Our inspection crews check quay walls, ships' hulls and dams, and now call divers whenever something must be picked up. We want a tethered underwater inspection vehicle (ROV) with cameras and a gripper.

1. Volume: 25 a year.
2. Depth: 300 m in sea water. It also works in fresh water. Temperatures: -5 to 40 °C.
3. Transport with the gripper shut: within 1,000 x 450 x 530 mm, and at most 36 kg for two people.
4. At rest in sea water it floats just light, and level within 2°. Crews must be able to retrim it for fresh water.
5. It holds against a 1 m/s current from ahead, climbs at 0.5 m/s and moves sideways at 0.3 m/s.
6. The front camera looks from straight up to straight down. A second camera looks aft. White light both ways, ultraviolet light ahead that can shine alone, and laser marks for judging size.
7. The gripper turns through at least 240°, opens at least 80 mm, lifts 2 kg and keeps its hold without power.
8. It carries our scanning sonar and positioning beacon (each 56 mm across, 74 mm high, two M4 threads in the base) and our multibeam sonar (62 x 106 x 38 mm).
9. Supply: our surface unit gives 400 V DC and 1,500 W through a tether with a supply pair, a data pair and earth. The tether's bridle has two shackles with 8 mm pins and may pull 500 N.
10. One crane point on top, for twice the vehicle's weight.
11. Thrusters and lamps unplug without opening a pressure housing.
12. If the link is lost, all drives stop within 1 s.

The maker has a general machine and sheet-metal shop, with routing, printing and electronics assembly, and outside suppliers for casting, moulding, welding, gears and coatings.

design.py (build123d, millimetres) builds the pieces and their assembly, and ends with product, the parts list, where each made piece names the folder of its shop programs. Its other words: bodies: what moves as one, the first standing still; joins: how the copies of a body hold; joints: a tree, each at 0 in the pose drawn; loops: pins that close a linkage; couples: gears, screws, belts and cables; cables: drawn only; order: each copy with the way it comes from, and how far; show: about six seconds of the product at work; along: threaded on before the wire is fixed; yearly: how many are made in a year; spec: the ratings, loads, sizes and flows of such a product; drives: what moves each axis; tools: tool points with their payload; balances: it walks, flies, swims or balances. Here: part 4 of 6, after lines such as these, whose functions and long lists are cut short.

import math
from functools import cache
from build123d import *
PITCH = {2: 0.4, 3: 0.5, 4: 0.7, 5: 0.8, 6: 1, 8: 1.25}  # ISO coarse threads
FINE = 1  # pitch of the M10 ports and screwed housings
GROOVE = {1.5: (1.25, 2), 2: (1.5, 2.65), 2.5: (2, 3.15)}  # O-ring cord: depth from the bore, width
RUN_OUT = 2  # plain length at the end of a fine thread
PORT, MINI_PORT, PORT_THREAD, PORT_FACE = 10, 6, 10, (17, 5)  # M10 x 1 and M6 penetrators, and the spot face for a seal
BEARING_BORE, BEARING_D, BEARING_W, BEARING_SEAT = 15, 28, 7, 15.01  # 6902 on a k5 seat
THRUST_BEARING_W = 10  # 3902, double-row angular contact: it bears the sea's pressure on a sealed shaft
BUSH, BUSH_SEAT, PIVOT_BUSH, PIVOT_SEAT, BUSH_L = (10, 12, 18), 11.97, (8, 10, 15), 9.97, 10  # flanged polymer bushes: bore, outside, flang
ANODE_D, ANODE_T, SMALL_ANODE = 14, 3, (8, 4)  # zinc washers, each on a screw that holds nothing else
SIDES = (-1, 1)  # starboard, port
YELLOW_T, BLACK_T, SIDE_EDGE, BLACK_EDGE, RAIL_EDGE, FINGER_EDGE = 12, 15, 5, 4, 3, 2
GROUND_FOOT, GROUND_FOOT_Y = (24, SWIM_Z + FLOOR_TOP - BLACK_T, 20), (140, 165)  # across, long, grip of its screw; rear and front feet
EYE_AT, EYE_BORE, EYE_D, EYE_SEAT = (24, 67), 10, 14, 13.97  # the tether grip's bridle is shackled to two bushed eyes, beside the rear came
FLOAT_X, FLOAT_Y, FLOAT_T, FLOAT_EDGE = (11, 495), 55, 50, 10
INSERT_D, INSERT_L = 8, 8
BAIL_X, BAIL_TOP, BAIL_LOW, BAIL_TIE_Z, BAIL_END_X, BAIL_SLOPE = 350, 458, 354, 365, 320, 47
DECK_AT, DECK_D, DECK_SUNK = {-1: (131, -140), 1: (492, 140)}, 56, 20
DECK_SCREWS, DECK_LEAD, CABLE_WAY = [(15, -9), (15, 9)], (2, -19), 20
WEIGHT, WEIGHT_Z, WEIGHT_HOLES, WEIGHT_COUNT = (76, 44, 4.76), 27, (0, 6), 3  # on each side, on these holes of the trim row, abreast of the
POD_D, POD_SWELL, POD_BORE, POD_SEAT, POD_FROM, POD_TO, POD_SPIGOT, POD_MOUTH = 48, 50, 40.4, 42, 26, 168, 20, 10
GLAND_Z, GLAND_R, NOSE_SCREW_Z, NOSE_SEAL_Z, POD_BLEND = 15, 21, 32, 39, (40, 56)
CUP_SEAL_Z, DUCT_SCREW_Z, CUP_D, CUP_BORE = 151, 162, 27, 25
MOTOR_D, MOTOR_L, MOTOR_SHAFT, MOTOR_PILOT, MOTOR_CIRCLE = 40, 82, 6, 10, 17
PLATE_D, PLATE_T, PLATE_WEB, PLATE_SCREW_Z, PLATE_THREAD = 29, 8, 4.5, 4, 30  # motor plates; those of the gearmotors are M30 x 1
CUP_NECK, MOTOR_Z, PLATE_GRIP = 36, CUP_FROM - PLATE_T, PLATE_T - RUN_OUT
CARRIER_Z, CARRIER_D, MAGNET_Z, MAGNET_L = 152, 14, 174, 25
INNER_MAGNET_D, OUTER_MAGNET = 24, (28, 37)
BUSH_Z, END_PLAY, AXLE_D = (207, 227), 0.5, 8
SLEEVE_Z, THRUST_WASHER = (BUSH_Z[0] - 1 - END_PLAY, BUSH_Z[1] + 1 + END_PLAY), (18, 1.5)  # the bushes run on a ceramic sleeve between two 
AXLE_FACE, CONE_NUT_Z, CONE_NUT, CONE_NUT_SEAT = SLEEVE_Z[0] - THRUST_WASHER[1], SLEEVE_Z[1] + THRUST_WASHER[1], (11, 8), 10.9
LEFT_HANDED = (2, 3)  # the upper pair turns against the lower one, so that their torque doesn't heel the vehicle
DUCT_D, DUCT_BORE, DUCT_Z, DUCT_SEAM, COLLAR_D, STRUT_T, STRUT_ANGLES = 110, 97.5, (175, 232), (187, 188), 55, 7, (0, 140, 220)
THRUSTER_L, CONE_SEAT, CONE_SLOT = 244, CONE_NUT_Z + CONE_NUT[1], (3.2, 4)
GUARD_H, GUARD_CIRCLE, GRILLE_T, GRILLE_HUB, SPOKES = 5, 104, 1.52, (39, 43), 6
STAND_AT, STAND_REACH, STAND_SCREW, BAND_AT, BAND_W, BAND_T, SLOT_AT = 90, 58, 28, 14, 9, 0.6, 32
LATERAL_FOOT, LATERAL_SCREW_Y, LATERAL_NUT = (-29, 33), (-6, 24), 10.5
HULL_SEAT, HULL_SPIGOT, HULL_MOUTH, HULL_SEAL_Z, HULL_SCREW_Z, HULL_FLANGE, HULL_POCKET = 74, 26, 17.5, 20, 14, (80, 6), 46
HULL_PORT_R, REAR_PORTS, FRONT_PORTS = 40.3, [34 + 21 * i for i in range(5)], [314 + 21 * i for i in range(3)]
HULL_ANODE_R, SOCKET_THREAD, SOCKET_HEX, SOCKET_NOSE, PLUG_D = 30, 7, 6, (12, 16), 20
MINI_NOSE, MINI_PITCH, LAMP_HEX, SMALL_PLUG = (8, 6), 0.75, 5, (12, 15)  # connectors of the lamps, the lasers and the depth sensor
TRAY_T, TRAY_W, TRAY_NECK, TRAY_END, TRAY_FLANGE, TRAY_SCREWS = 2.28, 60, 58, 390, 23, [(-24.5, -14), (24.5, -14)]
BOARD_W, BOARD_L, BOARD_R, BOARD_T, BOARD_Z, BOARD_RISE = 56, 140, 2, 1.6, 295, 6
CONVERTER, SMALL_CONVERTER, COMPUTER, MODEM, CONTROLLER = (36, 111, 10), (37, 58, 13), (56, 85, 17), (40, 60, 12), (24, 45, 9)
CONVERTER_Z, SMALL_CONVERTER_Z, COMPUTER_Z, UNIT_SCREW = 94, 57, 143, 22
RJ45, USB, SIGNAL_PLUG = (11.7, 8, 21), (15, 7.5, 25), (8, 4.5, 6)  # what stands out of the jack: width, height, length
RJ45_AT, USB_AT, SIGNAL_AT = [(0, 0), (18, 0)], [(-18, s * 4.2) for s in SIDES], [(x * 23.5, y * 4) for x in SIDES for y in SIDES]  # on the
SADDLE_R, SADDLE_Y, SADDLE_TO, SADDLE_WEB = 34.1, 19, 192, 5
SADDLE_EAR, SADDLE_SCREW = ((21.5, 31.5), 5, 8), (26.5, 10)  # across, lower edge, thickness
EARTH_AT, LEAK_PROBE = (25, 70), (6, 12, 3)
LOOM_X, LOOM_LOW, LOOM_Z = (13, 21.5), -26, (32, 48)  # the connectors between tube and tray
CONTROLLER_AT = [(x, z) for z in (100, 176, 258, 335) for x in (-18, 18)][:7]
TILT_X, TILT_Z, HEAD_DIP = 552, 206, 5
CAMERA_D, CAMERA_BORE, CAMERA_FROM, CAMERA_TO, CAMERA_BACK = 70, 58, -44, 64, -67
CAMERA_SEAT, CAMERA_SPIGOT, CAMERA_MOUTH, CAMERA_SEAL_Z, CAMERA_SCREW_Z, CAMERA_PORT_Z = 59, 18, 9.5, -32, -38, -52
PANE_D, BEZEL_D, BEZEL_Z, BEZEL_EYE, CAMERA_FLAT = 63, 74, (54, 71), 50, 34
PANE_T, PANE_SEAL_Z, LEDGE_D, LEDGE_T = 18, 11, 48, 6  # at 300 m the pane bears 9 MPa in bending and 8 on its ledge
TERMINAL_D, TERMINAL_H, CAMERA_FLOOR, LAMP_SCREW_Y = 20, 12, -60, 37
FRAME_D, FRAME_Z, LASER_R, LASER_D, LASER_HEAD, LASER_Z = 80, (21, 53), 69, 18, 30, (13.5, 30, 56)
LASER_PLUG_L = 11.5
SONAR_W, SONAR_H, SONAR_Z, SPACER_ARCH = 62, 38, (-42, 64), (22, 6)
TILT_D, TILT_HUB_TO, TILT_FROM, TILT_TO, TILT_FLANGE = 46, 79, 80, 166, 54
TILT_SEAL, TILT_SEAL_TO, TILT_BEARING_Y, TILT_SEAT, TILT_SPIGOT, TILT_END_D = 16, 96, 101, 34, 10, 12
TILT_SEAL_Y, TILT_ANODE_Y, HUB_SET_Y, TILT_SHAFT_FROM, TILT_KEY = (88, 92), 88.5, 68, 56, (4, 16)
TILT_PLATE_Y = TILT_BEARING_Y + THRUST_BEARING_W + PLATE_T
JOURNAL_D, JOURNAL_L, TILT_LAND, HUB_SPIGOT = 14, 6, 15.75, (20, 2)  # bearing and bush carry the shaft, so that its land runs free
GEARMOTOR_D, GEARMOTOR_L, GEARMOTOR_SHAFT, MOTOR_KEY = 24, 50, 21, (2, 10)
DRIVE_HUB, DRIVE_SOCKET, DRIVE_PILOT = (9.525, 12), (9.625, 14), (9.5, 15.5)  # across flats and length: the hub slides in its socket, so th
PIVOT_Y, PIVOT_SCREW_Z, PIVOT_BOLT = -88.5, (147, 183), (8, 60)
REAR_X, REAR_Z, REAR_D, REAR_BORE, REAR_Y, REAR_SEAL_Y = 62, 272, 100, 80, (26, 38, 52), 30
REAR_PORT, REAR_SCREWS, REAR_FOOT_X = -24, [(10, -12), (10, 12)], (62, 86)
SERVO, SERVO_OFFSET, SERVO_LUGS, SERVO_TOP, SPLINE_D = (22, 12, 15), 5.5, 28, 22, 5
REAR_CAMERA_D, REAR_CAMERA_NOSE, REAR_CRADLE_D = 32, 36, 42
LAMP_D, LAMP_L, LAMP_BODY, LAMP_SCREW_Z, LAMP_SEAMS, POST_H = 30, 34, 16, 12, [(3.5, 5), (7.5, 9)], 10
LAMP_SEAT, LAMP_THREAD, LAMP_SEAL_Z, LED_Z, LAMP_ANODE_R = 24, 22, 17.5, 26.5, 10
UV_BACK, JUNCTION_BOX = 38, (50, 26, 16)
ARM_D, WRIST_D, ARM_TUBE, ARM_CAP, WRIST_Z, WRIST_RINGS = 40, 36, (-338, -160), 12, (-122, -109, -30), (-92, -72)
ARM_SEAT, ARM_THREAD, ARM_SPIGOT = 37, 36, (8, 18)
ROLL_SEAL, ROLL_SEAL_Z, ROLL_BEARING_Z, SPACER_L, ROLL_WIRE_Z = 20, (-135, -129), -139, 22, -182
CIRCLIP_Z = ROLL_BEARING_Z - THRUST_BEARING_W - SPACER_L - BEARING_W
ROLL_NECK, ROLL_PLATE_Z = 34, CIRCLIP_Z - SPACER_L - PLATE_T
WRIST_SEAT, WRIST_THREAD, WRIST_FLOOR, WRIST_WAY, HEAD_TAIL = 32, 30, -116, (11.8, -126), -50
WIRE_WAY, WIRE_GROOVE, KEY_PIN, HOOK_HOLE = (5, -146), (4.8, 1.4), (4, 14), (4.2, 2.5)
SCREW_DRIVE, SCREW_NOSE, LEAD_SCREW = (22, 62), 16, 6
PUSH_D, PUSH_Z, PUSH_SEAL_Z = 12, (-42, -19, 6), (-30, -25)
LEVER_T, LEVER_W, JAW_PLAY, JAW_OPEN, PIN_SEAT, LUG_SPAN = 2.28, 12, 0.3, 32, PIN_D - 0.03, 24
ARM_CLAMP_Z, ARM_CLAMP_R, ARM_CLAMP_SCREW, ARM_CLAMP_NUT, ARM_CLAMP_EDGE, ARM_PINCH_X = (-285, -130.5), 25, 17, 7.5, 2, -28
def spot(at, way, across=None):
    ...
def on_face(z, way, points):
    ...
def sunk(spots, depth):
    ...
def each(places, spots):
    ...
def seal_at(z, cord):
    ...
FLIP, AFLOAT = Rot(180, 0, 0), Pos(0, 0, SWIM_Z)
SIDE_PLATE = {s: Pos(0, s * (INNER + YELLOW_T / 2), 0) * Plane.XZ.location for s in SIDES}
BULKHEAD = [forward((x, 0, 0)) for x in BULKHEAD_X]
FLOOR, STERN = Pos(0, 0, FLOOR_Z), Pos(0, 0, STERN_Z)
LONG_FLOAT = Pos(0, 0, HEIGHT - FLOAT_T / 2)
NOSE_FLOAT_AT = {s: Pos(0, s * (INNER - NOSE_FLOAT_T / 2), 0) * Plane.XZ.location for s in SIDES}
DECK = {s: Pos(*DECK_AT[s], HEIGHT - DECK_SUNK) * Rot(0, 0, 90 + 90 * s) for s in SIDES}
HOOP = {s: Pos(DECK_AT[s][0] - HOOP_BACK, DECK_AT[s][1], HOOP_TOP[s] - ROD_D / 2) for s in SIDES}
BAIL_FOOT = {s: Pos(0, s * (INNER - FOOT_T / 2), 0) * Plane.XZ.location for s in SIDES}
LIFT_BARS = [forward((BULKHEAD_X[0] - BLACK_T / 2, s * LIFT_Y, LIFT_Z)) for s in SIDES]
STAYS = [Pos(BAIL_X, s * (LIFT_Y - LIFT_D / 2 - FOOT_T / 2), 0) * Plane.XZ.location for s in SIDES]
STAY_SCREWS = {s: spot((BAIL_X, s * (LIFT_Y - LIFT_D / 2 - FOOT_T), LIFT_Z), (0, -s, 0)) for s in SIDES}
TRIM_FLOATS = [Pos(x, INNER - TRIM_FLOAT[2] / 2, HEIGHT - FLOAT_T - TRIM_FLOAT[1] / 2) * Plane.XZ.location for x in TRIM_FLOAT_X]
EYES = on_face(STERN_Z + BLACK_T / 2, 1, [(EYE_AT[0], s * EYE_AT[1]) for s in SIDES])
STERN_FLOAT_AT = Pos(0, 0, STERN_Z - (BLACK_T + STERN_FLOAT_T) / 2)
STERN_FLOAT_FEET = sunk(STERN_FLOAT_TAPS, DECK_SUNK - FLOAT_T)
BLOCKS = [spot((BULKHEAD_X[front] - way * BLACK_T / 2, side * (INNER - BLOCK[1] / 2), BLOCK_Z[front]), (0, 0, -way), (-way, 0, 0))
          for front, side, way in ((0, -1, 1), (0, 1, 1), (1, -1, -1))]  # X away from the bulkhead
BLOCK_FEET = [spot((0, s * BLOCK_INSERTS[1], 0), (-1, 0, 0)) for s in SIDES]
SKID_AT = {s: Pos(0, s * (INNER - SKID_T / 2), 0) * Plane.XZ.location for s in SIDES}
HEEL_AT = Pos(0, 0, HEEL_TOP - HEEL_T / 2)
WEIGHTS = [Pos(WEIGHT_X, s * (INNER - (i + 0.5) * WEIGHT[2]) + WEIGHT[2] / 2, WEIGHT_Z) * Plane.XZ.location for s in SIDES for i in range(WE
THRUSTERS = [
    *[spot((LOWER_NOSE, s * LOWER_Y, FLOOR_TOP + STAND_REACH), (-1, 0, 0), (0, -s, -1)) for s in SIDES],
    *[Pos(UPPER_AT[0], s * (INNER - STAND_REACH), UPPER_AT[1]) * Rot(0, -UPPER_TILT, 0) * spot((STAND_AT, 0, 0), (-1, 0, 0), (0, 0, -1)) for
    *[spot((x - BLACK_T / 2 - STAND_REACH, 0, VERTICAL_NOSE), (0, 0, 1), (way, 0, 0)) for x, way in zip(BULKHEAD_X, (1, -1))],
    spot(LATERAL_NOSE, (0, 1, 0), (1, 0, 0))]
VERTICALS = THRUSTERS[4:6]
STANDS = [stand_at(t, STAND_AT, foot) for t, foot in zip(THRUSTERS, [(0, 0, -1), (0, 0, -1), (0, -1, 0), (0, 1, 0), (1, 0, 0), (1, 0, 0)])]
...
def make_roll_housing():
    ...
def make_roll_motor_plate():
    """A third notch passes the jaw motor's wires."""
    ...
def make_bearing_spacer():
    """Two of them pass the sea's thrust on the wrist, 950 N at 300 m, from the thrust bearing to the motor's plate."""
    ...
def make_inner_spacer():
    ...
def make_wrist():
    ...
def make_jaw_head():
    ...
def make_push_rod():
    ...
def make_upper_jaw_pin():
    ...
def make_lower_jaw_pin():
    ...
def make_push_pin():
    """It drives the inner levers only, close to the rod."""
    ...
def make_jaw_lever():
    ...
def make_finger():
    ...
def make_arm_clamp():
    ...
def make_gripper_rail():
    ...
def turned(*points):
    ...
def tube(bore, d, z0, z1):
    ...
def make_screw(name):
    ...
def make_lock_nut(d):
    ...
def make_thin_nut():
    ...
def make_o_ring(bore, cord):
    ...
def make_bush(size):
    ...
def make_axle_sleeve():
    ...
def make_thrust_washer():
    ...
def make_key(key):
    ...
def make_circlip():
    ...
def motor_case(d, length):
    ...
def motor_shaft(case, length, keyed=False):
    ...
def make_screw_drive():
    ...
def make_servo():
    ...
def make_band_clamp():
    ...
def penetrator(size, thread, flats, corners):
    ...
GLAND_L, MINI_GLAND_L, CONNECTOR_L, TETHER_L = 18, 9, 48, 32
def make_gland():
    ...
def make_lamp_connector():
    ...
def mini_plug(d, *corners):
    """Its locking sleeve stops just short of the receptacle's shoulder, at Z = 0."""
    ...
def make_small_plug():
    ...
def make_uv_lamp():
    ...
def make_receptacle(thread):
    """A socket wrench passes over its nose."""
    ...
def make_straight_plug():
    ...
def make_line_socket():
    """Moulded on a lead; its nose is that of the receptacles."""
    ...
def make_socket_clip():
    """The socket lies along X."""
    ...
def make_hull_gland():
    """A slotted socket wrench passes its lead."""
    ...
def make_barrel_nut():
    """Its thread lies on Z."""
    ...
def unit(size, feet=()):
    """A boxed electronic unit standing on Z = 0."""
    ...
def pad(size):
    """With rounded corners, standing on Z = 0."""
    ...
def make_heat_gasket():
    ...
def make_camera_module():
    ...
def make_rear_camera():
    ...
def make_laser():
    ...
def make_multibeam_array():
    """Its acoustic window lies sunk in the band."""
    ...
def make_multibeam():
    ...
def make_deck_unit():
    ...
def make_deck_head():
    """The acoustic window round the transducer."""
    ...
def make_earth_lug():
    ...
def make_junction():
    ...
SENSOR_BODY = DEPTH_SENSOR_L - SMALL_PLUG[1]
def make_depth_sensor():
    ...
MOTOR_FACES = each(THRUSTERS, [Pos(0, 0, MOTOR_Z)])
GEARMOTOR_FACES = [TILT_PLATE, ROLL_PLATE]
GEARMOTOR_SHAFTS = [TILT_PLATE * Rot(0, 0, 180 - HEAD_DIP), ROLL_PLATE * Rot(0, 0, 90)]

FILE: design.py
THRUST_BEARINGS = [TILT * Pos(0, 0, TILT_BEARING_Y), ROLL_BEARINGS[0]]
FINGER_OUT = (1, -1, 1)
FINGER_BOLTS = [f * s for f, way in zip(FINGERS, FINGER_OUT) for s in on_face(way * FINGER_STACK / 2, way, FINGER_POINTS)]
FRAME_SCREWS = [*[s for row in (FLOOR_BAR_SCREWS, FLOOR_SCREWS, STERN_SCREWS, *BULKHEAD_SCREWS) for s in both(row)], *[s for row in LEG_SCREWS + STAND_SCREWS for s in row],
                *PIVOT_SCREWS, *REAR_FOOT_SCREWS, *RAIL_PLATE_SCREWS, *RAIL_CLAMP_SCREWS, *BLOCK_SCREWS, *HEEL_SCREWS]
FLOAT_SCREWS = both(LONG_FLOAT_SCREWS) + both(NOSE_FLOAT_SCREWS) + both(SKID_FLOAT_SCREWS)
REAR_CAP_SCREWS = each(REAR_CAPS, on_face(REAR_Y[2] + YELLOW_T, 1, REAR_SCREWS))
HULL_GLANDS = each(HULLS, CAP_PORTS)
ARM_GLAND = ARM * on_face(ARM_TUBE[0] - ARM_CAP, -1, [(0, 0)])[0]
FRONT_ROWS, CAP_CONNECTOR = each(HULLS, HULL_PORTS[len(REAR_PORTS):]), REAR_CAPS[1] * REAR_CAP_PORT[0]
POTTED = each(HULLS, HULL_PORTS[:len(REAR_PORTS)]) + [HULL_GLANDS[i] for i in (2, 4, 5)]

BARREL_NUTS = [place * spot(s.position, (1, 0, 0), (0, 0, 1)) for place, feet, depth in [(LATERAL_STAND, LATERAL_FEET, LATERAL_NUT), *[(c, ARM_CLAMP_FEET, ARM_CLAMP_NUT) for c in ARM_CLAMPS]]
               for s in sunk(feet, depth)]
DECK_FEET = each(DECK.values(), on_face(DECK_SUNK - FLOAT_T, -1, DECK_SCREWS))
ANODES = each(THRUSTERS, [Pos(0, 0, CONE_SEAT)]) + each(HULLS, HULL_ANODE) + [HEAD * CAMERA_ANODE[0], TILT * TILT_ANODE[0], ARM * JAW_ANODE[0]]
SMALL_ANODES = each(LAMPS, LAMP_ANODE) + each([ARM], ARM_ANODE)
AT = {
    "Starboard plate": [SIDE_PLATE[-1]], "Port plate": [SIDE_PLATE[1]], "Floor": [FLOOR], "Floor bar": [FLOOR], "Stern plate": [STERN],
    "Rear bulkhead": BULKHEAD[:1], "Front bulkhead": BULKHEAD[1:], "Hull clamp": HULL_CLAMPS, "Hull clamp screw": each(HULL_CLAMPS, CLAMP_SCREWS),
    "Frame screw": FRAME_SCREWS, "Bracket screw": FLOAT_SCREWS + JUNCTION_SCREWS + [LAMP_SCREWS[3]] + REAR_CAP_SCREWS,
    "Short frame screw": both(BAIL_SCREWS) + UV_SCREWS + LAMP_SCREWS[4:] + each([HEAD], HEAD_LAMP_SCREW), "Lamp screw": LAMP_SCREWS[:3], "Tilt drive screw": TILT_PLATE_SCREWS,
    "Lateral stand screw": LATERAL_SCREWS, "Barrel nut": BARREL_NUTS, "Tether eye": EYES,
    "Ground foot": GROUND_FEET[0] + GROUND_FEET[1], "Foot screw": sunk(GROUND_FEET[0] + GROUND_FEET[1], -GROUND_FOOT[2]),
    "Starboard float": [LONG_FLOAT], "Port float": [LONG_FLOAT], "Starboard nose float": [NOSE_FLOAT_AT[-1]], "Port nose float": [NOSE_FLOAT_AT[1]],
    "Float insert": sunk(FLOAT_SCREWS, YELLOW_T) + each(BLOCKS, BLOCK_FEET) + sunk(HEEL_SCREWS, BLACK_T),
    "Bail": [Pos(BAIL_X, 0, 0)], "Bail tie": [Pos(BAIL_X, 0, BAIL_TIE_Z)], "Bail foot": list(BAIL_FOOT.values()),
    "Bail stay": STAYS, "Lifting bar": LIFT_BARS, "Stay screw": list(STAY_SCREWS.values()), "Trim float": TRIM_FLOATS, "Stern float": [STERN_FLOAT_AT],
    "Keel float": [Plane.XZ.location], "Block float": BLOCKS, "Skid float": list(SKID_AT.values()), "Heel float": [HEEL_AT], "Trim weight": WEIGHTS, "Weight screw": both(WEIGHT_SCREWS),
    "Weight nut": each(sunk(both(WEIGHT_SCREWS), YELLOW_T + WEIGHT_COUNT * WEIGHT[2]), [FLIP]),
    "Guard hoop": list(HOOP.values()), "Scanning sonar": [DECK[-1]], "Scanning sonar boot": [DECK[-1]], "Beacon": [DECK[1]], "Beacon transducer": [DECK[1]],
    "Deck washer": DECK_FEET + STERN_FLOAT_FEET, "Deck screw": sunk(DECK_FEET + STERN_FLOAT_FEET, -1),

    "Pod": THRUSTERS, "Pod nose": THRUSTERS, "Magnet cup": THRUSTERS, "Magnet carrier": THRUSTERS, "Inner magnet": THRUSTERS, "Outer magnet": THRUSTERS,
    "Propeller": [t for i, t in enumerate(THRUSTERS) if i not in LEFT_HANDED], "Left hand propeller": [THRUSTERS[i] for i in LEFT_HANDED],
    "Tail cone": THRUSTERS, "Duct": THRUSTERS, "Thruster motor": MOTOR_FACES, "Thruster motor shaft": MOTOR_FACES, "Motor plate": MOTOR_FACES,
    "Plate screw, thread lock": each(MOTOR_FACES, plate_screws(CUP_NECK)),
    "Motor screw, thread lock": each(MOTOR_FACES, on_face(PLATE_WEB, 1, MOTOR_POINTS[:2])) + each(GEARMOTOR_FACES, on_face(PLATE_WEB, 1, MOTOR_POINTS)),
    "Shaft set screw, thread lock": sunk(each(THRUSTERS, CARRIER_SET), 0.5),
    "Pod O-ring": each(THRUSTERS, [seal_at(NOSE_SEAL_Z, 2), seal_at(CUP_SEAL_Z, 2)]),
    "Pod screw": each(THRUSTERS, NOSE_SCREWS + DUCT_SCREWS) + each([HEAD], CAMERA_SCREWS),
    "Bush": each(THRUSTERS, [Pos(0, 0, BUSH_Z[0]), Pos(0, 0, BUSH_Z[1]) * FLIP]), "Axle sleeve": THRUSTERS,
    "Thrust washer": each(THRUSTERS, [Pos(0, 0, AXLE_FACE), Pos(0, 0, SLEEVE_Z[1])]), "Cone nut, thread lock": each(THRUSTERS, [Pos(0, 0, CONE_NUT_Z)]),
    "Anode": ANODES, "Anode screw": sunk(ANODES, -ANODE_T), "Small anode": SMALL_ANODES, "Small anode screw": sunk(SMALL_ANODES, -SMALL_ANODE[1]),
    "Guard ring": VERTICALS, "Grille": each(VERTICALS, [Pos(0, 0, DUCT_Z[1] + GUARD_H)]), "Grille screw": each(VERTICALS, on_face(DUCT_Z[1] + GUARD_H + GRILLE_T, 1, GUARD_POINTS)),
    "Thruster stand": STANDS, "Lateral stand": [LATERAL_STAND], "Band clamp": each(STANDS + [LATERAL_STAND], [Pos(0, s * BAND_AT, 0) for s in SIDES]),
    "Gland": each(THRUSTERS, NOSE_GLAND) + each([HEAD], CAMERA_PORT) + each([TILT], TILT_GLAND) + [ARM_GLAND],

    "Hull tube": HULLS, "Hull rear cap": HULLS, "Hull front cap": FRONT_CAPS, "Hull O-ring": each(HULLS + FRONT_CAPS, [seal_at(HULL_SEAL_Z, 2.5)]),
    "Hull cap screw": [h * p for h, s in zip(HULLS, SIDES) for p in HULL_REAR_SCREWS[s]] + each(FRONT_CAPS, FRONT_CAP_SCREWS), "Vent plug": each(FRONT_CAPS, VENT), "Tether connector": HULL_GLANDS[:1],
    "Blank plug": [HULL_GLANDS[1], HULL_GLANDS[3], REAR_CAPS[0] * REAR_CAP_PORT[0]], "Hull gland": POTTED, "Hull connector": FRONT_ROWS, "Cap connector": [CAP_CONNECTOR],
    "Socket clip": list(CLIPS.values()), "Clip screw": each(SCREWED_CLIPS.values(), CLIP_SEAT),
    "Line socket": list(LINE_JOINTS.values()), "Straight plug": [*FRONT_ROWS, CAP_CONNECTOR, *LINE_JOINTS.values()], "Loom connector": each(HULLS, LOOM_SOCKETS),
    "Power tray": HULLS[:1], "Heat gasket": each(HULLS[:1], WING_FACES), "Tray": HULLS[1:],
    **{name: each([COMPUTER_ENDS[way]], on_face(0, 1, points)) for name, way, points in (("Ethernet plug", 1, RJ45_AT), ("USB plug", 1, USB_AT), ("Signal plug", -1, SIGNAL_AT))},
    "Tray screw": each(HULLS, on_face(HULL_SPIGOT + TRAY_T, 1, TRAY_SCREWS)) + each([HEAD], on_face(MODULE_Z, 1, MODULE_PLATE_POINTS)),
    "Standoff": each(HULLS, STANDOFFS), "Power board": [HULLS[0] * BOARD], "Control board": [HULLS[1] * BOARD],
    "Board screw": sunk(each(HULLS, STANDOFFS), -BOARD_RISE - BOARD_T) + each([HEAD], on_face(MODULE_Z - TRAY_T, -1, MODULE_POINTS)),
    "Main converter": UNITS[:1], "Auxiliary converter": UNITS[1:2], "Video computer": UNITS[2:], "Tether modem": [HULLS[1] * on_tray(BOARD_Z, -1)],
    "Earth lock washer": [EARTH], "Earth lug": [EARTH], "Earth screw": sunk([EARTH], -1.2), "Earth nut": each(sunk([EARTH], TRAY_T), [FLIP]),
    "Motor controller": [HULLS[0] * on_tray(z, -1, x) for x, z in CONTROLLER_AT], "Depth sensor": [DEPTH_SENSOR],
    "Heat saddle": HULLS, "Saddle screw": sunk(each(HULLS, SADDLE_FEET), -SADDLE_EAR[2]), "Leak probe": LEAK_PROBES,
    "Unit screw": sunk(each(HULLS[:1], SADDLE_HOLES[:2]) + each(HULLS[1:], SADDLE_HOLES[2:]), -SADDLE_WEB),

    "Camera housing": [HEAD], "Camera cap": [HEAD], "Camera window": [HEAD * Pos(0, 0, CAMERA_TO - PANE_T)], "Bezel": [HEAD],
    "Camera cap O-ring": [HEAD * seal_at(CAMERA_SEAL_Z, 2)], "Window O-ring": [HEAD * seal_at(CAMERA_TO - PANE_T + PANE_SEAL_Z, 2)], "Terminal block": [HEAD * Pos(0, 0, CAMERA_FLOOR)],
    "Module plate": [HEAD * Pos(0, 0, MODULE_Z - TRAY_T)], "Front camera": [HEAD], "Mini gland": each([HEAD], CAMERA_MINI_PORTS),
    "Cradle": [HEAD], "Cradle screw": each([HEAD], CRADLE_PINCH) + each([TILT_TURNED], HUB_SCREWS),
    "Laser frame": [HEAD], "Laser": each([HEAD], LASERS), "Laser plug": each([HEAD], each(LASERS, LASER_BACK)),
    "Small set screw": sunk(each([HEAD], each(LASERS, LASER_SET)), 0.5) + sunk(each([REAR_SIGHT], REAR_SET), 1),
    "Insert M3": sunk(each([HEAD], each(LASERS, LASER_SET)) + each([REAR_SIGHT], REAR_SET), 0.2), "Long insert M4": each([HEAD], SONAR_FEET),
    "Short insert M4": sunk(each([HEAD], FRAME_SETS), 0.2) + sunk(UV_SCREWS, YELLOW_T),
    "Frame set screw": sunk(each([HEAD], FRAME_SETS), 1),
    "Sonar spacer": [HEAD * SONAR_SPACER], "Multibeam sonar": [HEAD], "Multibeam array": [HEAD], "Sonar screw": sunk(each([HEAD], SONAR_FEET), 8 - YELLOW_T - SONAR_H),
    "Tilt housing": [TILT], "Tilt foot": [TILT], "Tilt shaft": [TILT_TURNED], "Tilt hub": [TILT_TURNED], "Tilt motor plate": [TILT_PLATE], "Tilt bush": [TILT * Pos(0, 0, TILT_FROM)],
    "Tilt key": [TILT_TURNED * TILT_KEY_SEAT], "Hub set screw, thread lock": sunk([TILT_TURNED * TILT_KEY_SEAT], -TILT_KEY[0] - 12),
    "Tilt shaft O-ring": each([TILT], [seal_at(z, 1.5) for z in TILT_SEAL_Y]),
    "Tilt foot O-ring": [TILT * seal_at(TILT_TO - TILT_SPIGOT + 4, 1.5)], "Gearmotor": GEARMOTOR_FACES,
    "Gearmotor shaft": GEARMOTOR_SHAFTS, "Motor key": each(GEARMOTOR_SHAFTS, [MOTOR_KEY_SEAT]), "Drive hub": sunk(GEARMOTOR_SHAFTS, DRIVE_HUB[1] - GEARMOTOR_SHAFT),
    "Thrust bearing inner ring": THRUST_BEARINGS, "Thrust bearing outer ring": THRUST_BEARINGS,
    "Pivot bolt": sunk([HEAD * PIVOT_EAR], PIVOT_BOLT[0] - PIVOT_BOLT[1]), "Pivot nut": [HEAD * PIVOT_EAR], "Pivot bracket": [PIVOT_BRACKET],
    "Pivot bush": [PIVOT_BRACKET * Pos(TILT_X, TILT_Z, YELLOW_T / 2) * FLIP],

    "Rear camera tube": REAR_CAPS[:1], "Rear camera cap": REAR_CAPS, "Rear O-ring": each(REAR_CAPS, [seal_at(REAR_SEAL_Y, 2.5)]), "Rear camera bracket": REAR_BRACKETS,
    "Servo": REAR_CAPS[1:], "Servo output": REAR_CAPS[1:], "Servo screw": each(REAR_CAPS[1:], on_face(REAR_Y[0] - 1.5, -1, SERVO_POINTS)),
    "Rear cradle": [REAR_SIGHT], "Rear camera": [REAR_SIGHT],

    "Lamp body": LAMPS, "Lamp lens": LAMPS, "LED": LAMPS, "Lamp connector": each(LAMPS, [FLIP]),
    "Small plug": sunk(each(LAMPS, [FLIP]), -LAMP_HEX) + sunk([UV_LAMP * FLIP], -UV_BACK) + sunk([DEPTH_SENSOR], -SENSOR_BODY),
    "Lamp O-ring": each(LAMPS, [seal_at(LAMP_SEAL_Z, 1.5)]), "Lamp post": each(LAMPS[:4], [LAMP_FOOT]),
    "Lamp stud": sunk(each(LAMPS[:1], [LAMP_FOOT]), -22),
    "UV lamp bracket": [UV_LAMP], "UV lamp": [UV_LAMP], "Lamp junction": [JUNCTION],

    "Gripper tube": [ARM], "Gripper cap": [ARM], "Roll housing": [ARM], "Wrist": [ARM], "Jaw head": [ARM], "Push rod": [ARM], "Screw drive": [ARM], "Lead screw": [ARM],
    "Bearing inner ring": ROLL_BEARINGS[1:], "Bearing outer ring": ROLL_BEARINGS[1:], "Bearing spacer": sunk(ROLL_BEARINGS, SPACER_L), "Inner spacer": sunk(ROLL_BEARINGS[:1], SPACER_L),
    "Circlip": [ARM * Pos(0, 0, CIRCLIP_Z)], "Roll motor plate": [ROLL_PLATE],
    "Gripper O-ring": each([ARM], [seal_at(ARM_TUBE[1] - 5, 1.5), seal_at(ARM_TUBE[0] + 3, 1.5)]), "Spindle O-ring": each([ARM], [seal_at(z, 1.5) for z in ROLL_SEAL_Z]),
    "Head O-ring": [ARM * seal_at(WRIST_Z[2] - 5, 1.5)], "Rod O-ring": each([ARM], [seal_at(z, 1.5) for z in PUSH_SEAL_Z]),
    "Finger": FINGERS, "Jaw lever": each(FINGERS, [Pos(0, 0, s * (YELLOW_T + LEVER_T) / 2) for s in SIDES]), "Finger screw": FINGER_BOLTS,
    "Lock nut M3": each(sunk(FINGER_BOLTS, FINGER_STACK) + sunk(each(ARM_CLAMPS, ARM_PINCH), 20), [FLIP]),
    "Upper jaw pin": JAW_PINS[:1], "Push pin": JAW_PINS[1:2], "Lower jaw pin": JAW_PINS[2:],
    "Lock nut M4": [pin * on_face(s * span / 2, s, [(0, 0)])[0] for pin, span in zip(JAW_PINS, (PIN_SPAN, PIN_SPAN, LUG_SPAN)) for s in SIDES],
    "Key pin": [ARM_CLAMPS[1] * KEY_SPOT * FLIP], "Gripper clamp": ARM_CLAMPS, "Pinch screw": each(ARM_CLAMPS, ARM_PINCH), "Gripper rail": [RAIL],
}
SCREWS = {"Frame screw": "ISO10642 M4x25", "Bracket screw": "ISO10642 M4x20", "Short frame screw": "ISO10642 M4x16", "Lamp screw": "ISO10642 M4x30",
          "Tilt drive screw": "ISO10642 M4x40", "Hull cap screw": "ISO10642 M4x12", "Pod screw": "ISO10642 M3x10", "Hull clamp screw": "ISO4762 M4x40",
          "Deck screw": "ISO4762 M4x40", "Sonar screw": "ISO4762 M4x50", "Cradle screw": "ISO4762 M4x20", "Motor screw, thread lock": "ISO4762 M3x10",
          "Earth screw": "ISO4762 M3x10", "Tray screw": "ISO4762 M3x8", "Board screw": "ISO4762 M3x6", "Pinch screw": "ISO4762 M3x25", "Grille screw": "TAPPING 2.9x16", "Servo screw": "ISO4762 M2x6",
          "Finger screw": "ISO7380 M3x22", "Stay screw": "ISO4762 M4x16", "Pivot bolt": "ISO4762 M%dx%d" % PIVOT_BOLT, "Shaft set screw, thread lock": "ISO4026 M4x6", "Frame set screw": "ISO4026 M4x4",
          "Small set screw": "ISO4026 M3x4", "Hub set screw, thread lock": "ISO4026 M5x12", "Lamp stud": "ROD M4x30",
          "Lateral stand screw": "ISO10642 M4x30", "Plate screw, thread lock": "ISO10642 M3x8", "Saddle screw": "ISO4762 M4x16", "Unit screw": "ISO4762 M3x10",
          "Anode screw": "ISO7380 M4x8", "Small anode screw": "ISO7380 M3x10", "Weight screw": "ISO10642 M3x35", "Foot screw": "ISO4762 M4x30", "Clip screw": "ISO10642 M3x10"}  # all in A4 stainless; wet threads in aluminium go in with anti-seize paste
O_RINGS = {name: (seat - 2 * GROOVE[cord][0], cord) for name, seat, cord in [
    ("Pod O-ring", POD_SEAT, 2), ("Hull O-ring", HULL_SEAT, 2.5), ("Camera cap O-ring", CAMERA_SEAT, 2), ("Window O-ring", PANE_D, 2), ("Tilt shaft O-ring", TILT_SEAL, 1.5),
    ("Tilt foot O-ring", TILT_SEAT, 1.5), ("Rear O-ring", REAR_BORE, 2.5), ("Lamp O-ring", LAMP_SEAT, 1.5), ("Gripper O-ring", ARM_SEAT, 1.5),
    ("Spindle O-ring", ROLL_SEAL, 1.5), ("Head O-ring", WRIST_SEAT, 1.5), ("Rod O-ring", PUSH_D, 1.5)]}


def placed(piece, name):
    return [AFLOAT * place * piece for place in AT[name]]


if __name__ == "__main__":
    assembly = Compound(children=[
        *placed(make_starboard_plate(), "Starboard plate"),  # Starboard plate
        *placed(make_port_plate(), "Port plate"),  # Port plate
        *placed(make_floor(), "Floor"),  # Floor
        *placed(make_floor_bar(), "Floor bar"),  # Floor bar
        *placed(make_ground_foot(), "Ground foot"),  # Ground foot
        *placed(make_screw(SCREWS["Foot screw"]), "Foot screw"),  # Foot screw
        *placed(make_stern_plate(), "Stern plate"),  # Stern plate
        *placed(make_rear_bulkhead(), "Rear bulkhead"),  # Rear bulkhead
        *placed(make_front_bulkhead(), "Front bulkhead"),  # Front bulkhead
        *placed(make_hull_clamp(), "Hull clamp"),  # Hull clamp
        *placed(make_screw(SCREWS["Hull clamp screw"]), "Hull clamp screw"),  # Hull clamp screw
        *placed(make_screw(SCREWS["Frame screw"]), "Frame screw"),  # Frame screw
        *placed(make_screw(SCREWS["Bracket screw"]), "Bracket screw"),  # Bracket screw
        *placed(make_screw(SCREWS["Short frame screw"]), "Short frame screw"),  # Short frame screw
        *placed(make_screw(SCREWS["Lamp screw"]), "Lamp screw"),  # Lamp screw
        *placed(make_screw(SCREWS["Tilt drive screw"]), "Tilt drive screw"),  # Tilt drive screw
        *placed(make_screw(SCREWS["Lateral stand screw"]), "Lateral stand screw"),  # Lateral stand screw
        *placed(make_barrel_nut(), "Barrel nut"),  # Barrel nut
        *placed(tube(EYE_BORE, EYE_D, -BLACK_T, 0), "Tether eye"),  # Tether eye
        *placed(make_starboard_float(), "Starboard float"),  # Starboard float
        *placed(make_port_float(), "Port float"),  # Port float
        *placed(make_starboard_nose_float(), "Starboard nose float"),  # Starboard nose float
        *placed(make_port_nose_float(), "Port nose float"),  # Port nose float
        *placed(tube(4, INSERT_D, -INSERT_L, 0), "Float insert"),  # Float insert
        *placed(make_bail(), "Bail"),  # Bail
        *placed(make_bail_tie(), "Bail tie"),  # Bail tie
        *placed(make_bail_foot(), "Bail foot"),  # Bail foot
        *placed(make_bail_stay(), "Bail stay"),  # Bail stay
        *placed(make_lifting_bar(), "Lifting bar"),  # Lifting bar
        *placed(make_screw(SCREWS["Stay screw"]), "Stay screw"),  # Stay screw
        *placed(make_trim_float(), "Trim float"),  # Trim float
        *placed(make_stern_float(), "Stern float"),  # Stern float
        *placed(make_keel_float(), "Keel float"),  # Keel float
        *placed(make_block_float(), "Block float"),  # Block float
        *placed(make_skid_float(), "Skid float"),  # Skid float
        *placed(make_heel_float(), "Heel float"),  # Heel float
        *placed(make_trim_weight(), "Trim weight"),  # Trim weight
        *placed(make_screw(SCREWS["Weight screw"]), "Weight screw"),  # Weight screw
        *placed(make_lock_nut(3), "Weight nut"),  # Weight nut
        *placed(make_guard_hoop(), "Guard hoop"),  # Guard hoop
        *placed(make_deck_unit(), "Scanning sonar"),  # Scanning sonar
        *placed(make_deck_head(), "Scanning sonar boot"),  # Scanning sonar boot
        *placed(make_deck_unit(), "Beacon"),  # Beacon
        *placed(make_deck_head(), "Beacon transducer"),  # Beacon transducer
        *placed(tube(4.3, 12, 0, 1), "Deck washer"),  # Deck washer
        *placed(make_screw(SCREWS["Deck screw"]), "Deck screw"),  # Deck screw
        *placed(make_pod(), "Pod"),  # Pod
        *placed(make_pod_nose(), "Pod nose"),  # Pod nose
        *placed(make_magnet_cup(), "Magnet cup"),  # Magnet cup
        *placed(make_magnet_carrier(), "Magnet carrier"),  # Magnet carrier
        *placed(tube(CARRIER_D, INNER_MAGNET_D, MAGNET_Z, MAGNET_Z + MAGNET_L), "Inner magnet"),  # Inner magnet
        *placed(tube(*OUTER_MAGNET, MAGNET_Z, MAGNET_Z + MAGNET_L), "Outer magnet"),  # Outer magnet
        *placed(make_propeller(), "Propeller"),  # Propeller
        *placed(make_propeller(hand=-1), "Left hand propeller"),  # Left hand propeller
        *placed(make_tail_cone(), "Tail cone"),  # Tail cone
        *placed(make_duct(), "Duct"),  # Duct

        *placed(motor_case(MOTOR_D, MOTOR_L), "Thruster motor"),  # Thruster motor
        *placed(motor_shaft(MOTOR_L, 30), "Thruster motor shaft"),  # Thruster motor shaft
        *placed(make_motor_plate(), "Motor plate"),  # Motor plate
        *placed(make_screw(SCREWS["Plate screw, thread lock"]), "Plate screw, thread lock"),  # Plate screw, thread lock
        *placed(make_screw(SCREWS["Motor screw, thread lock"]), "Motor screw, thread lock"),  # Motor screw, thread lock
        *placed(make_screw(SCREWS["Shaft set screw, thread lock"]), "Shaft set screw, thread lock"),  # Shaft set screw, thread lock
        *placed(make_o_ring(*O_RINGS["Pod O-ring"]), "Pod O-ring"),  # Pod O-ring
        *placed(make_screw(SCREWS["Pod screw"]), "Pod screw"),  # Pod screw
        *placed(make_bush(BUSH), "Bush"),  # Bush
        *placed(make_thrust_washer(), "Thrust washer"),  # Thrust washer
        *placed(make_axle_sleeve(), "Axle sleeve"),  # Axle sleeve
        *placed(tube(AXLE_D, CONE_NUT[0], 0, CONE_NUT[1]), "Cone nut, thread lock"),  # Cone nut, thread lock
        *placed(tube(4.3, ANODE_D, 0, ANODE_T), "Anode"),  # Anode
        *placed(make_screw(SCREWS["Anode screw"]), "Anode screw"),  # Anode screw
        *placed(tube(3.2, SMALL_ANODE[0], 0, SMALL_ANODE[1]), "Small anode"),  # Small anode
        *placed(make_screw(SCREWS["Small anode screw"]), "Small anode screw"),  # Small anode screw
        *placed(make_guard_ring(), "Guard ring"),  # Guard ring
        *placed(make_grille(), "Grille"),  # Grille
        *placed(make_screw(SCREWS["Grille screw"]), "Grille screw"),  # Grille screw
        *placed(make_thruster_stand(), "Thruster stand"),  # Thruster stand
        *placed(make_lateral_stand(), "Lateral stand"),  # Lateral stand
        *placed(make_band_clamp(), "Band clamp"),  # Band clamp
        *placed(make_gland(), "Gland"),  # Gland
        *placed(make_hull_tube(), "Hull tube"),  # Hull tube
        *placed(make_hull_rear_cap(), "Hull rear cap"),  # Hull rear cap
        *placed(make_hull_front_cap(), "Hull front cap"),  # Hull front cap
        *placed(make_o_ring(*O_RINGS["Hull O-ring"]), "Hull O-ring"),  # Hull O-ring
        *placed(make_screw(SCREWS["Hull cap screw"]), "Hull cap screw"),  # Hull cap screw
        *placed(turned((0, -8), (5, -8), (5, 0), (9, 0), (9, 2, "C0.5"), (0, 2)), "Vent plug"),  # Vent plug
        *placed(penetrator(PORT, PORT_THREAD, 16, [(PORT, 5), (22, 5), (22, TETHER_L, "C1")]), "Tether connector"),  # Tether connector
        *placed(penetrator(PORT, PORT_THREAD, 14, [(PORT, 5)]), "Blank plug"),  # Blank plug
        *placed(make_receptacle(SOCKET_THREAD), "Hull connector"),  # Hull connector
        *placed(make_receptacle(PORT_THREAD), "Cap connector"),  # Cap connector
        *placed(make_hull_gland(), "Hull gland"),  # Hull gland
        *placed(make_line_socket(), "Line socket"),  # Line socket
        *placed(make_socket_clip(), "Socket clip"),  # Socket clip
        *placed(make_screw(SCREWS["Clip screw"]), "Clip screw"),  # Clip screw
        *placed(make_straight_plug(), "Straight plug"),  # Straight plug
        *placed(unit((LOOM_X[1] - LOOM_X[0], LOOM_Z[1] - LOOM_Z[0], -LOOM_LOW - TRAY_T)), "Loom connector"),  # Loom connector
        *placed(make_power_tray(), "Power tray"),  # Power tray
        *placed(make_heat_gasket(), "Heat gasket"),  # Heat gasket
        *placed(make_tray(), "Tray"),  # Tray
        *placed(make_screw(SCREWS["Tray screw"]), "Tray screw"),  # Tray screw
        *placed(tube(3, 4.2, 0, BOARD_RISE), "Standoff"),  # Standoff
        *placed(make_power_board(), "Power board"),  # Power board
        *placed(make_control_board(), "Control board"),  # Control board
        *placed(make_screw(SCREWS["Board screw"]), "Board screw"),  # Board screw
        *placed(unit(CONVERTER, unit_feet(2 * UNIT_SCREW)), "Main converter"),  # Main converter
        *placed(unit(SMALL_CONVERTER, unit_feet()), "Auxiliary converter"),  # Auxiliary converter
        *placed(unit(COMPUTER, unit_feet()), "Video computer"),  # Video computer
        *placed(pad(RJ45), "Ethernet plug"),  # Ethernet plug
        *placed(pad(USB), "USB plug"),  # USB plug
        *placed(pad(SIGNAL_PLUG), "Signal plug"),  # Signal plug
        *placed(unit(MODEM), "Tether modem"),  # Tether modem
        *placed(tube(3.2, 6, 0, 0.4), "Earth lock washer"),  # Earth lock washer
        *placed(make_earth_lug(), "Earth lug"),  # Earth lug
        *placed(make_screw(SCREWS["Earth screw"]), "Earth screw"),  # Earth screw
        *placed(make_lock_nut(3), "Earth nut"),  # Earth nut
        *placed(unit(CONTROLLER), "Motor controller"),  # Motor controller
        *placed(make_depth_sensor(), "Depth sensor"),  # Depth sensor
        *placed(make_heat_saddle(), "Heat saddle"),  # Heat saddle
        *placed(make_screw(SCREWS["Saddle screw"]), "Saddle screw"),  # Saddle screw
        *placed(make_screw(SCREWS["Unit screw"]), "Unit screw"),  # Unit screw
        *placed(unit(LEAK_PROBE), "Leak probe"),  # Leak probe
        *placed(make_camera_housing(), "Camera housing"),  # Camera housing
        *placed(make_camera_cap(), "Camera cap"),  # Camera cap
        *placed(make_camera_window(), "Camera window"),  # Camera window
        *placed(make_bezel(), "Bezel"),  # Bezel
        *placed(make_o_ring(*O_RINGS["Camera cap O-ring"]), "Camera cap O-ring"),  # Camera cap O-ring
        *placed(make_o_ring(*O_RINGS["Window O-ring"]), "Window O-ring"),  # Window O-ring
        *placed(make_module_plate(), "Module plate"),  # Module plate
        *placed(make_camera_module(), "Front camera"),  # Front camera
        *placed(tube(0, TERMINAL_D, 0, TERMINAL_H), "Terminal block"),  # Terminal block
        *placed(penetrator(MINI_PORT, 6, 10, [(MINI_PORT, 3), (4.5, MINI_GLAND_L)]), "Mini gland"),  # Mini gland
        *placed(make_cradle(), "Cradle"),  # Cradle
        *placed(make_screw(SCREWS["Cradle screw"]), "Cradle screw"),  # Cradle screw
        *placed(make_laser_frame(), "Laser frame"),  # Laser frame
        *placed(make_laser(), "Laser"),  # Laser
        *placed(mini_plug(LASER_D, (LASER_D, LASER_PLUG_L, "C1")), "Laser plug"),  # Laser plug
        *placed(make_screw(SCREWS["Small set screw"]), "Small set screw"),  # Small set screw
        *placed(tube(3, 4, -4, 0), "Insert M3"),  # Insert M3
        *placed(tube(4, 5, -8, 0), "Long insert M4"),  # Long insert M4
        *placed(tube(4, 5, -4, 0), "Short insert M4"),  # Short insert M4
        *placed(make_screw(SCREWS["Frame set screw"]), "Frame set screw"),  # Frame set screw
        *placed(make_sonar_spacer(), "Sonar spacer"),  # Sonar spacer
        *placed(make_multibeam(), "Multibeam sonar"),  # Multibeam sonar
        *placed(make_multibeam_array(), "Multibeam array"),  # Multibeam array
        *placed(make_screw(SCREWS["Sonar screw"]), "Sonar screw"),  # Sonar screw
        *placed(make_tilt_housing(), "Tilt housing"),  # Tilt housing
        *placed(make_tilt_motor_plate(), "Tilt motor plate"),  # Tilt motor plate
        *placed(tube(JOURNAL_D + 0.05, TILT_SEAL + 0.03, 0, JOURNAL_L), "Tilt bush"),  # Tilt bush
        *placed(make_tilt_foot(), "Tilt foot"),  # Tilt foot
        *placed(make_tilt_shaft(), "Tilt shaft"),  # Tilt shaft
        *placed(make_tilt_hub(), "Tilt hub"),  # Tilt hub
        *placed(make_key(TILT_KEY), "Tilt key"),  # Tilt key
        *placed(make_screw(SCREWS["Hub set screw, thread lock"]), "Hub set screw, thread lock"),  # Hub set screw, thread lock
        *placed(make_o_ring(*O_RINGS["Tilt shaft O-ring"]), "Tilt shaft O-ring"),  # Tilt shaft O-ring
        *placed(make_o_ring(*O_RINGS["Tilt foot O-ring"]), "Tilt foot O-ring"),  # Tilt foot O-ring
        *placed(motor_case(GEARMOTOR_D, GEARMOTOR_L), "Gearmotor"),  # Gearmotor
        *placed(motor_shaft(GEARMOTOR_L, GEARMOTOR_SHAFT, keyed=True), "Gearmotor shaft"),  # Gearmotor shaft
        *placed(make_key(MOTOR_KEY), "Motor key"),  # Motor key
        *placed(make_drive_hub(), "Drive hub"),  # Drive hub
        *placed(tube(BEARING_BORE, 19.2, 0, THRUST_BEARING_W), "Thrust bearing inner ring"),  # Thrust bearing inner ring
        *placed(tube(19.6, BEARING_D, 0, THRUST_BEARING_W), "Thrust bearing outer ring"),  # Thrust bearing outer ring
        *placed(make_screw(SCREWS["Pivot bolt"]), "Pivot bolt"),  # Pivot bolt
        *placed(make_thin_nut(), "Pivot nut"),  # Pivot nut
        *placed(make_pivot_bracket(), "Pivot bracket"),  # Pivot bracket
        *placed(make_bush(PIVOT_BUSH), "Pivot bush"),  # Pivot bush
        *placed(make_rear_tube(), "Rear camera tube"),  # Rear camera tube
        *placed(make_rear_cap(), "Rear camera cap"),  # Rear camera cap
        *placed(make_o_ring(*O_RINGS["Rear O-ring"]), "Rear O-ring"),  # Rear O-ring
        *placed(make_rear_bracket(), "Rear camera bracket"),  # Rear camera bracket
        *placed(make_servo(), "Servo"),  # Servo
        *placed(tube(0, SPLINE_D, REAR_CAMERA_D / 2 + 0.8, SERVO_TOP + 5.9), "Servo output"),  # Servo output
        *placed(make_screw(SCREWS["Servo screw"]), "Servo screw"),  # Servo screw
        *placed(make_rear_cradle(), "Rear cradle"),  # Rear cradle
        *placed(make_rear_camera(), "Rear camera"),  # Rear camera
        *placed(make_lamp_body(), "Lamp body"),  # Lamp body
        *placed(make_lamp_lens(), "Lamp lens"),  # Lamp lens
        *placed(tube(0, 18, LED_Z, LED_Z + 1.6), "LED"),  # LED
        *placed(make_lamp_connector(), "Lamp connector"),  # Lamp connector
        *placed(make_small_plug(), "Small plug"),  # Small plug
        *placed(make_o_ring(*O_RINGS["Lamp O-ring"]), "Lamp O-ring"),  # Lamp O-ring
        *placed(make_lamp_post(), "Lamp post"),  # Lamp post
        *placed(make_screw(SCREWS["Lamp stud"]), "Lamp stud"),  # Lamp stud
        *placed(make_uv_bracket(), "UV lamp bracket"),  # UV lamp bracket
        *placed(make_uv_lamp(), "UV lamp"),  # UV lamp
        *placed(make_junction(), "Lamp junction"),  # Lamp junction
        *placed(make_arm_tube(), "Gripper tube"),  # Gripper tube
        *placed(make_arm_cap(), "Gripper cap"),  # Gripper cap
        *placed(make_roll_housing(), "Roll housing"),  # Roll housing
        *placed(make_wrist(), "Wrist"),  # Wrist
        *placed(make_jaw_head(), "Jaw head"),  # Jaw head
        *placed(make_push_rod(), "Push rod"),  # Push rod
        *placed(make_screw_drive(), "Screw drive"),  # Screw drive
        *placed(tube(0, LEAD_SCREW, PUSH_Z[0] - 14.9, PUSH_Z[0] + 23), "Lead screw"),  # Lead screw
        *placed(make_bearing_spacer(), "Bearing spacer"),  # Bearing spacer
        *placed(make_inner_spacer(), "Inner spacer"),  # Inner spacer
        *placed(tube(BEARING_BORE, 19.2, 0, BEARING_W), "Bearing inner ring"),  # Bearing inner ring
        *placed(tube(19.6, BEARING_D, 0, BEARING_W), "Bearing outer ring"),  # Bearing outer ring
        *placed(make_roll_motor_plate(), "Roll motor plate"),  # Roll motor plate
        *placed(make_circlip(), "Circlip"),  # Circlip
        *placed(make_o_ring(*O_RINGS["Gripper O-ring"]), "Gripper O-ring"),  # Gripper O-ring
        *placed(make_o_ring(*O_RINGS["Spindle O-ring"]), "Spindle O-ring"),  # Spindle O-ring
        *placed(make_o_ring(*O_RINGS["Head O-ring"]), "Head O-ring"),  # Head O-ring
        *placed(make_o_ring(*O_RINGS["Rod O-ring"]), "Rod O-ring"),  # Rod O-ring
        *placed(make_finger(), "Finger"),  # Finger
        *placed(make_jaw_lever(), "Jaw lever"),  # Jaw lever
        *placed(make_screw(SCREWS["Finger screw"]), "Finger screw"),  # Finger screw
        *placed(make_lock_nut(3), "Lock nut M3"),  # Lock nut M3
        *placed(make_upper_jaw_pin(), "Upper jaw pin"),  # Upper jaw pin
        *placed(make_push_pin(), "Push pin"),  # Push pin
        *placed(make_lower_jaw_pin(), "Lower jaw pin"),  # Lower jaw pin
        *placed(make_lock_nut(4), "Lock nut M4"),  # Lock nut M4
        *placed(tube(0, KEY_PIN[0], 0, KEY_PIN[1]), "Key pin"),  # Key pin
        *placed(make_arm_clamp(), "Gripper clamp"),  # Gripper clamp
        *placed(make_screw(SCREWS["Pinch screw"]), "Pinch screw"),  # Pinch screw
        *placed(make_gripper_rail(), "Gripper rail"),  # Gripper rail
    ])


# The product

def copies(name, which=None):
    """Names of a piece's copies: all, those with these numbers from 0, or those at these places."""
    which = range(len(AT[name])) if which is None else [which] if isinstance(which, int) else which
    number = lambda w: w if isinstance(w, int) else min(range(len(AT[name])), key=lambda i: (AT[name][i].position - w.position).length)
    return [f"{name}-{number(w) + 1}" for w in which]


def firsts(*names):
    return [c for name in names for c in copies(name)]


def xyz(vector):
    return [round(v, 4) for v in vector]


def point(place, *at):
    return xyz((place * Pos(*at)).position)


def heading(place, way=(0, 0, 1)):
    return xyz((place * Pos(*way)).position - place.position)


def thread(male, d, pitch, z0, z1, place=Location()):
    return {"male": male, "d": d, "pitch": pitch, "from": point(place, 0, 0, z0), "to": point(place, 0, 0, z1)}


def taps(spots, d, depth):
    return [thread(False, d, PITCH[d], 0, -depth, s) for s in spots]


def made(material, finish, **more):
    return {"material": material, "finish": finish, **more}


def bought(name, finish, material, grams, **more):
    return {"bought": name, "finish": finish, "material": material, "grams": grams, **more}


ALU, STAINLESS, ACETAL = "aluminium 6061-T6", "stainless steel 316", "acetal (POM)"
YELLOW, BLACK, GREY, ANODISED = "#f2e90c plastic", "#202022 plastic", "#414143 plastic", "#4c4c4f anodised aluminium"
A4 = {"material": STAINLESS, "finish": "stainless steel"}
MADE = {
    # The frame is UV-stabilised copolymer sheet, which floats
    **{name: made("PP", YELLOW) for name in ("Starboard plate", "Port plate", "Thruster stand", "Pivot bracket", "Sonar spacer")},
    **{name: made("PP", GREY) for name in ("Floor", "Floor bar", "Stern plate", "Rear bulkhead", "Front bulkhead", "Hull clamp", "Lateral stand",
                                            "Rear camera bracket", "Gripper rail", "Gripper clamp", "Ground foot")},
    **{name: made("foam", "#505052 paint") for name in ("Starboard float", "Port float", "Starboard nose float", "Port nose float", "Trim float", "Stern float",
                                                         "Keel float", "Block float", "Skid float", "Heel float")},
    **{name: made(STAINLESS, "stainless steel") for name in ("Bail", "Bail tie", "Bail foot", "Bail stay", "Trim weight", "Guard hoop", "Grille", "Jaw lever", "Push rod", "Tilt shaft")},
    **{name: made("ASA", BLACK) for name in ("Duct", "Guard ring", "Lamp post", "UV lamp bracket", "Rear cradle")},
    **{name: made(ACETAL, BLACK) for name in ("Pod nose", "Tail cone", "Rear camera cap")},
    **{name: made(ALU, ANODISED) for name in ("Pod", "Hull rear cap", "Hull front cap", "Lifting bar")},
    **{name: made(ALU, "aluminium") for name in ("Camera cap", "Tilt hub", "Bearing spacer", "Inner spacer", "Heat saddle", "Magnet carrier", "Motor plate")},
    **{name: made("acrylic", "clear") for name in ("Camera window", "Rear camera tube")},
    **{name: made("aluminium 5052-H32", "aluminium") for name in ("Power tray", "Tray", "Module plate")},
    **{name: made("FR4", "green plastic") for name in ("Power board", "Control board")},
    **{name: made("resin", "#cf1820 plastic") for name in ("Propeller", "Left hand propeller")},
    "Laser frame": made("PETG", BLACK), "Hull tube": made(ALU, "#f2e90c paint"), "Tilt foot": made(ACETAL, YELLOW),
    "Finger": made(ACETAL, YELLOW),
    "Magnet cup": made("titanium grade 2", "titanium", threads=[thread(True, AXLE_D, PITCH[AXLE_D], SLEEVE_Z[1] + 0.5, AXLE_END)]),
    # The gearmotors' plates, the jaw head and the screw drive's nose bear their drives' torque: they go in with thread lock, all but the last at 10 N m.
    **{name: made(ALU, "aluminium", threads=[thread(True, PLATE_THREAD, FINE, 0, PLATE_GRIP)]) for name in ("Tilt motor plate", "Roll motor plate")},
    "Drive hub": made("stainless steel 303", "stainless steel"),
    "Camera housing": made(ALU, ANODISED, threads=[thread(True, CAMERA_D, FINE, BEZEL_Z[0] - RUN_OUT, CAMERA_TO - RUN_OUT)]),
    "Bezel": made(ACETAL, BLACK, threads=[thread(False, CAMERA_D, FINE, BEZEL_Z[0], CAMERA_TO - RUN_OUT)]),
    "Cradle": made(ALU, "aluminium", threads=taps([PIVOT_EAR], PIVOT_BOLT[0], 9)),
    **{name: made(STAINLESS, "stainless steel", threads=[thread(True, 4, PITCH[4], s * (span / 2 + 1.1), s * (span / 2 + 6)) for s in SIDES])
       for name, span in (("Upper jaw pin", PIN_SPAN), ("Push pin", PIN_SPAN), ("Lower jaw pin", LUG_SPAN))},
    "Tilt housing": made(ALU, ANODISED, threads=[thread(False, PLATE_THREAD, FINE, TILT_PLATE_Y - PLATE_GRIP, TILT_PLATE_Y)]),
    "Lamp body": made(ALU, "aluminium", threads=[thread(True, LAMP_THREAD, FINE, LAMP_BODY + 6.5, LED_Z)]),
    "Lamp lens": made("acrylic", "clear", threads=[thread(False, LAMP_THREAD, FINE, LAMP_BODY + 5.3, LAMP_L - 5 - RUN_OUT)]),
    "Gripper tube": made(ALU, ANODISED, threads=[thread(False, ARM_THREAD, FINE, z + w * 8.5, z + w * 19) for z, w in zip(ARM_TUBE, (1, -1))]),
    "Gripper cap": made(ALU, ANODISED, threads=[thread(True, ARM_THREAD, FINE, ARM_TUBE[0] + 10, ARM_TUBE[0] + 18)]),
    "Roll housing": made(ALU, ANODISED, threads=[thread(True, ARM_THREAD, FINE, ARM_TUBE[1] - 18, ARM_TUBE[1] - 10),
                                                 thread(False, PLATE_THREAD, FINE, ROLL_PLATE_Z, ROLL_PLATE_Z + PLATE_GRIP)]),
    "Wrist": made(ALU, ANODISED, threads=[thread(False, WRIST_THREAD, FINE, WRIST_Z[2] - 17.5, WRIST_Z[2] - 8.5)]),
    "Jaw head": made(ALU, ANODISED, threads=[thread(True, WRIST_THREAD, FINE, WRIST_Z[2] - 16, WRIST_Z[2] - 10)]),
}
THRUSTER_MOTOR = "sensorless brushless motor 40 x 82, 48 V 200 W input, 3000 rpm, 0.5 N m"
GEARMOTOR = "planetary gear motor 24 x 50, 24 V 6 W, 243:1, 2 N m, keyed shaft, with absolute encoder and suppression capacitors"
THRUST_BEARING = "stainless double-row angular contact ball bearing S3902-2RS, 15 x 28 x 10, static rating 3.2 kN"
SCREW_DRIVE_NAME = "gear motor with hardened stainless M6 x 1 lead screw and thrust bearings, 22 x 62, 24 V 8 W, 29:1, 0.5 N m, with encoder and suppression capacitors"
COUPLING = "magnet coupling, 8 poles NdFeB on steel back rings, 24 / 37 x 25, outer rotor sheathed, slips at 1.2 N m"
SERVO_NAME = "micro servo 5 V 2 W, 0.15 N m, 180 degrees, with potentiometer"
port_thread = lambda length, d=PORT: [thread(True, d, FINE, 0, -length)]
lock_thread = lambda male: [thread(male, SOCKET_NOSE[0], FINE, SOCKET_HEX + 0.5, SOCKET_NOSE[1])]
mini_thread = lambda male, place=Location(): [thread(male, MINI_NOSE[0], MINI_PITCH, 0.5, MINI_NOSE[1], place)]
BOUGHT = {
    **{name: {"bought": size, **A4} for name, size in SCREWS.items()},
    **{name: {"bought": f"ORING {bore:g}x{cord:g}", "material": "rubber NBR"} for name, (bore, cord) in O_RINGS.items()},
    "Lock nut M3": {"bought": "ISO10511 M3", **A4}, "Lock nut M4": {"bought": "ISO10511 M4", **A4}, "Weight nut": {"bought": "ISO10511 M3", **A4},
    "Pivot nut": {"bought": "ISO4035 M8", **A4},
    "Key pin": {"bought": "ISO2338 %dx%d" % KEY_PIN, **A4}, "Standoff": {"bought": f"STANDOFF M3x{BOARD_RISE}"},
    "Insert M3": {"bought": "INSERT M3x4", **A4}, "Long insert M4": {"bought": "INSERT M4x8", **A4}, "Short insert M4": {"bought": "INSERT M4x4", **A4},
    "Bearing inner ring": {"bought": "BEARING 6902"}, "Bearing outer ring": {"bought": "BEARING 6902"},
    **{f"Thrust bearing {name} ring": bought(THRUST_BEARING, "stainless steel", "stainless steel 420", grams) for name, grams in (("inner", 8), ("outer", 15))},
    "Motor key": bought("parallel key DIN 6885 A 2 x 2 x 10, A4", "stainless steel", STAINLESS, 0.3), "Tilt key": bought("parallel key DIN 6885 A 4 x 4 x 16, A4", "stainless steel", STAINLESS, 1.9),
    "Earth nut": {"bought": "ISO10511 M3", **A4}, "Earth lock washer": bought("serrated lock washer DIN 6798 M3, A4", "stainless steel", STAINLESS, 0.05),
    "Earth lug": bought("crimp ring terminal M3, 1.5 mm2", "tin", "copper", 0.5),
    "Deck washer": bought("large washer ISO 7093 M4, A4", "stainless steel", STAINLESS, 0.8),
    "Circlip": bought("circlip DIN 471 15 x 1", "blackened steel", "spring steel", 0.7, flexible=True),
    "Float insert": bought("bonding insert M4, 8 x 8, A4", "stainless steel", STAINLESS, 2.4, threads=taps([Location()], 4, INSERT_L)),
    "Band clamp": bought("worm-drive hose clip 40-60 x 9, A4", "stainless steel", STAINLESS, 16, flexible=True),
    "Bush": bought("flanged PPS plain bearing 10 x 12 x 10 for running under water", "#6f7072 plastic", "PPS-GF40", 0.9),
    "Pivot bush": bought("flanged PPS plain bearing 8 x 10 x 10 for running under water", "#6f7072 plastic", "PPS-GF40", 0.7),
    "Tilt bush": bought("PPS plain bearing 14 x 16 x 6 for running under water", "#6f7072 plastic", "PPS-GF40", 0.5),
    "Thrust washer": bought("lapped zirconia thrust washer for pumps, 8 x 18 x 1.5", "white plastic", "ceramic", 1.8),
    "Axle sleeve": bought("ground zirconia shaft sleeve for pumps, 8 x 10 x 23", "white plastic", "ceramic", 3.8),
    "Cone nut, thread lock": bought("knurled press-in insert M8, 11 x 8, A4", "stainless steel", STAINLESS, 3.2, threads=[thread(False, AXLE_D, PITCH[AXLE_D], 0, CONE_NUT[1])]),
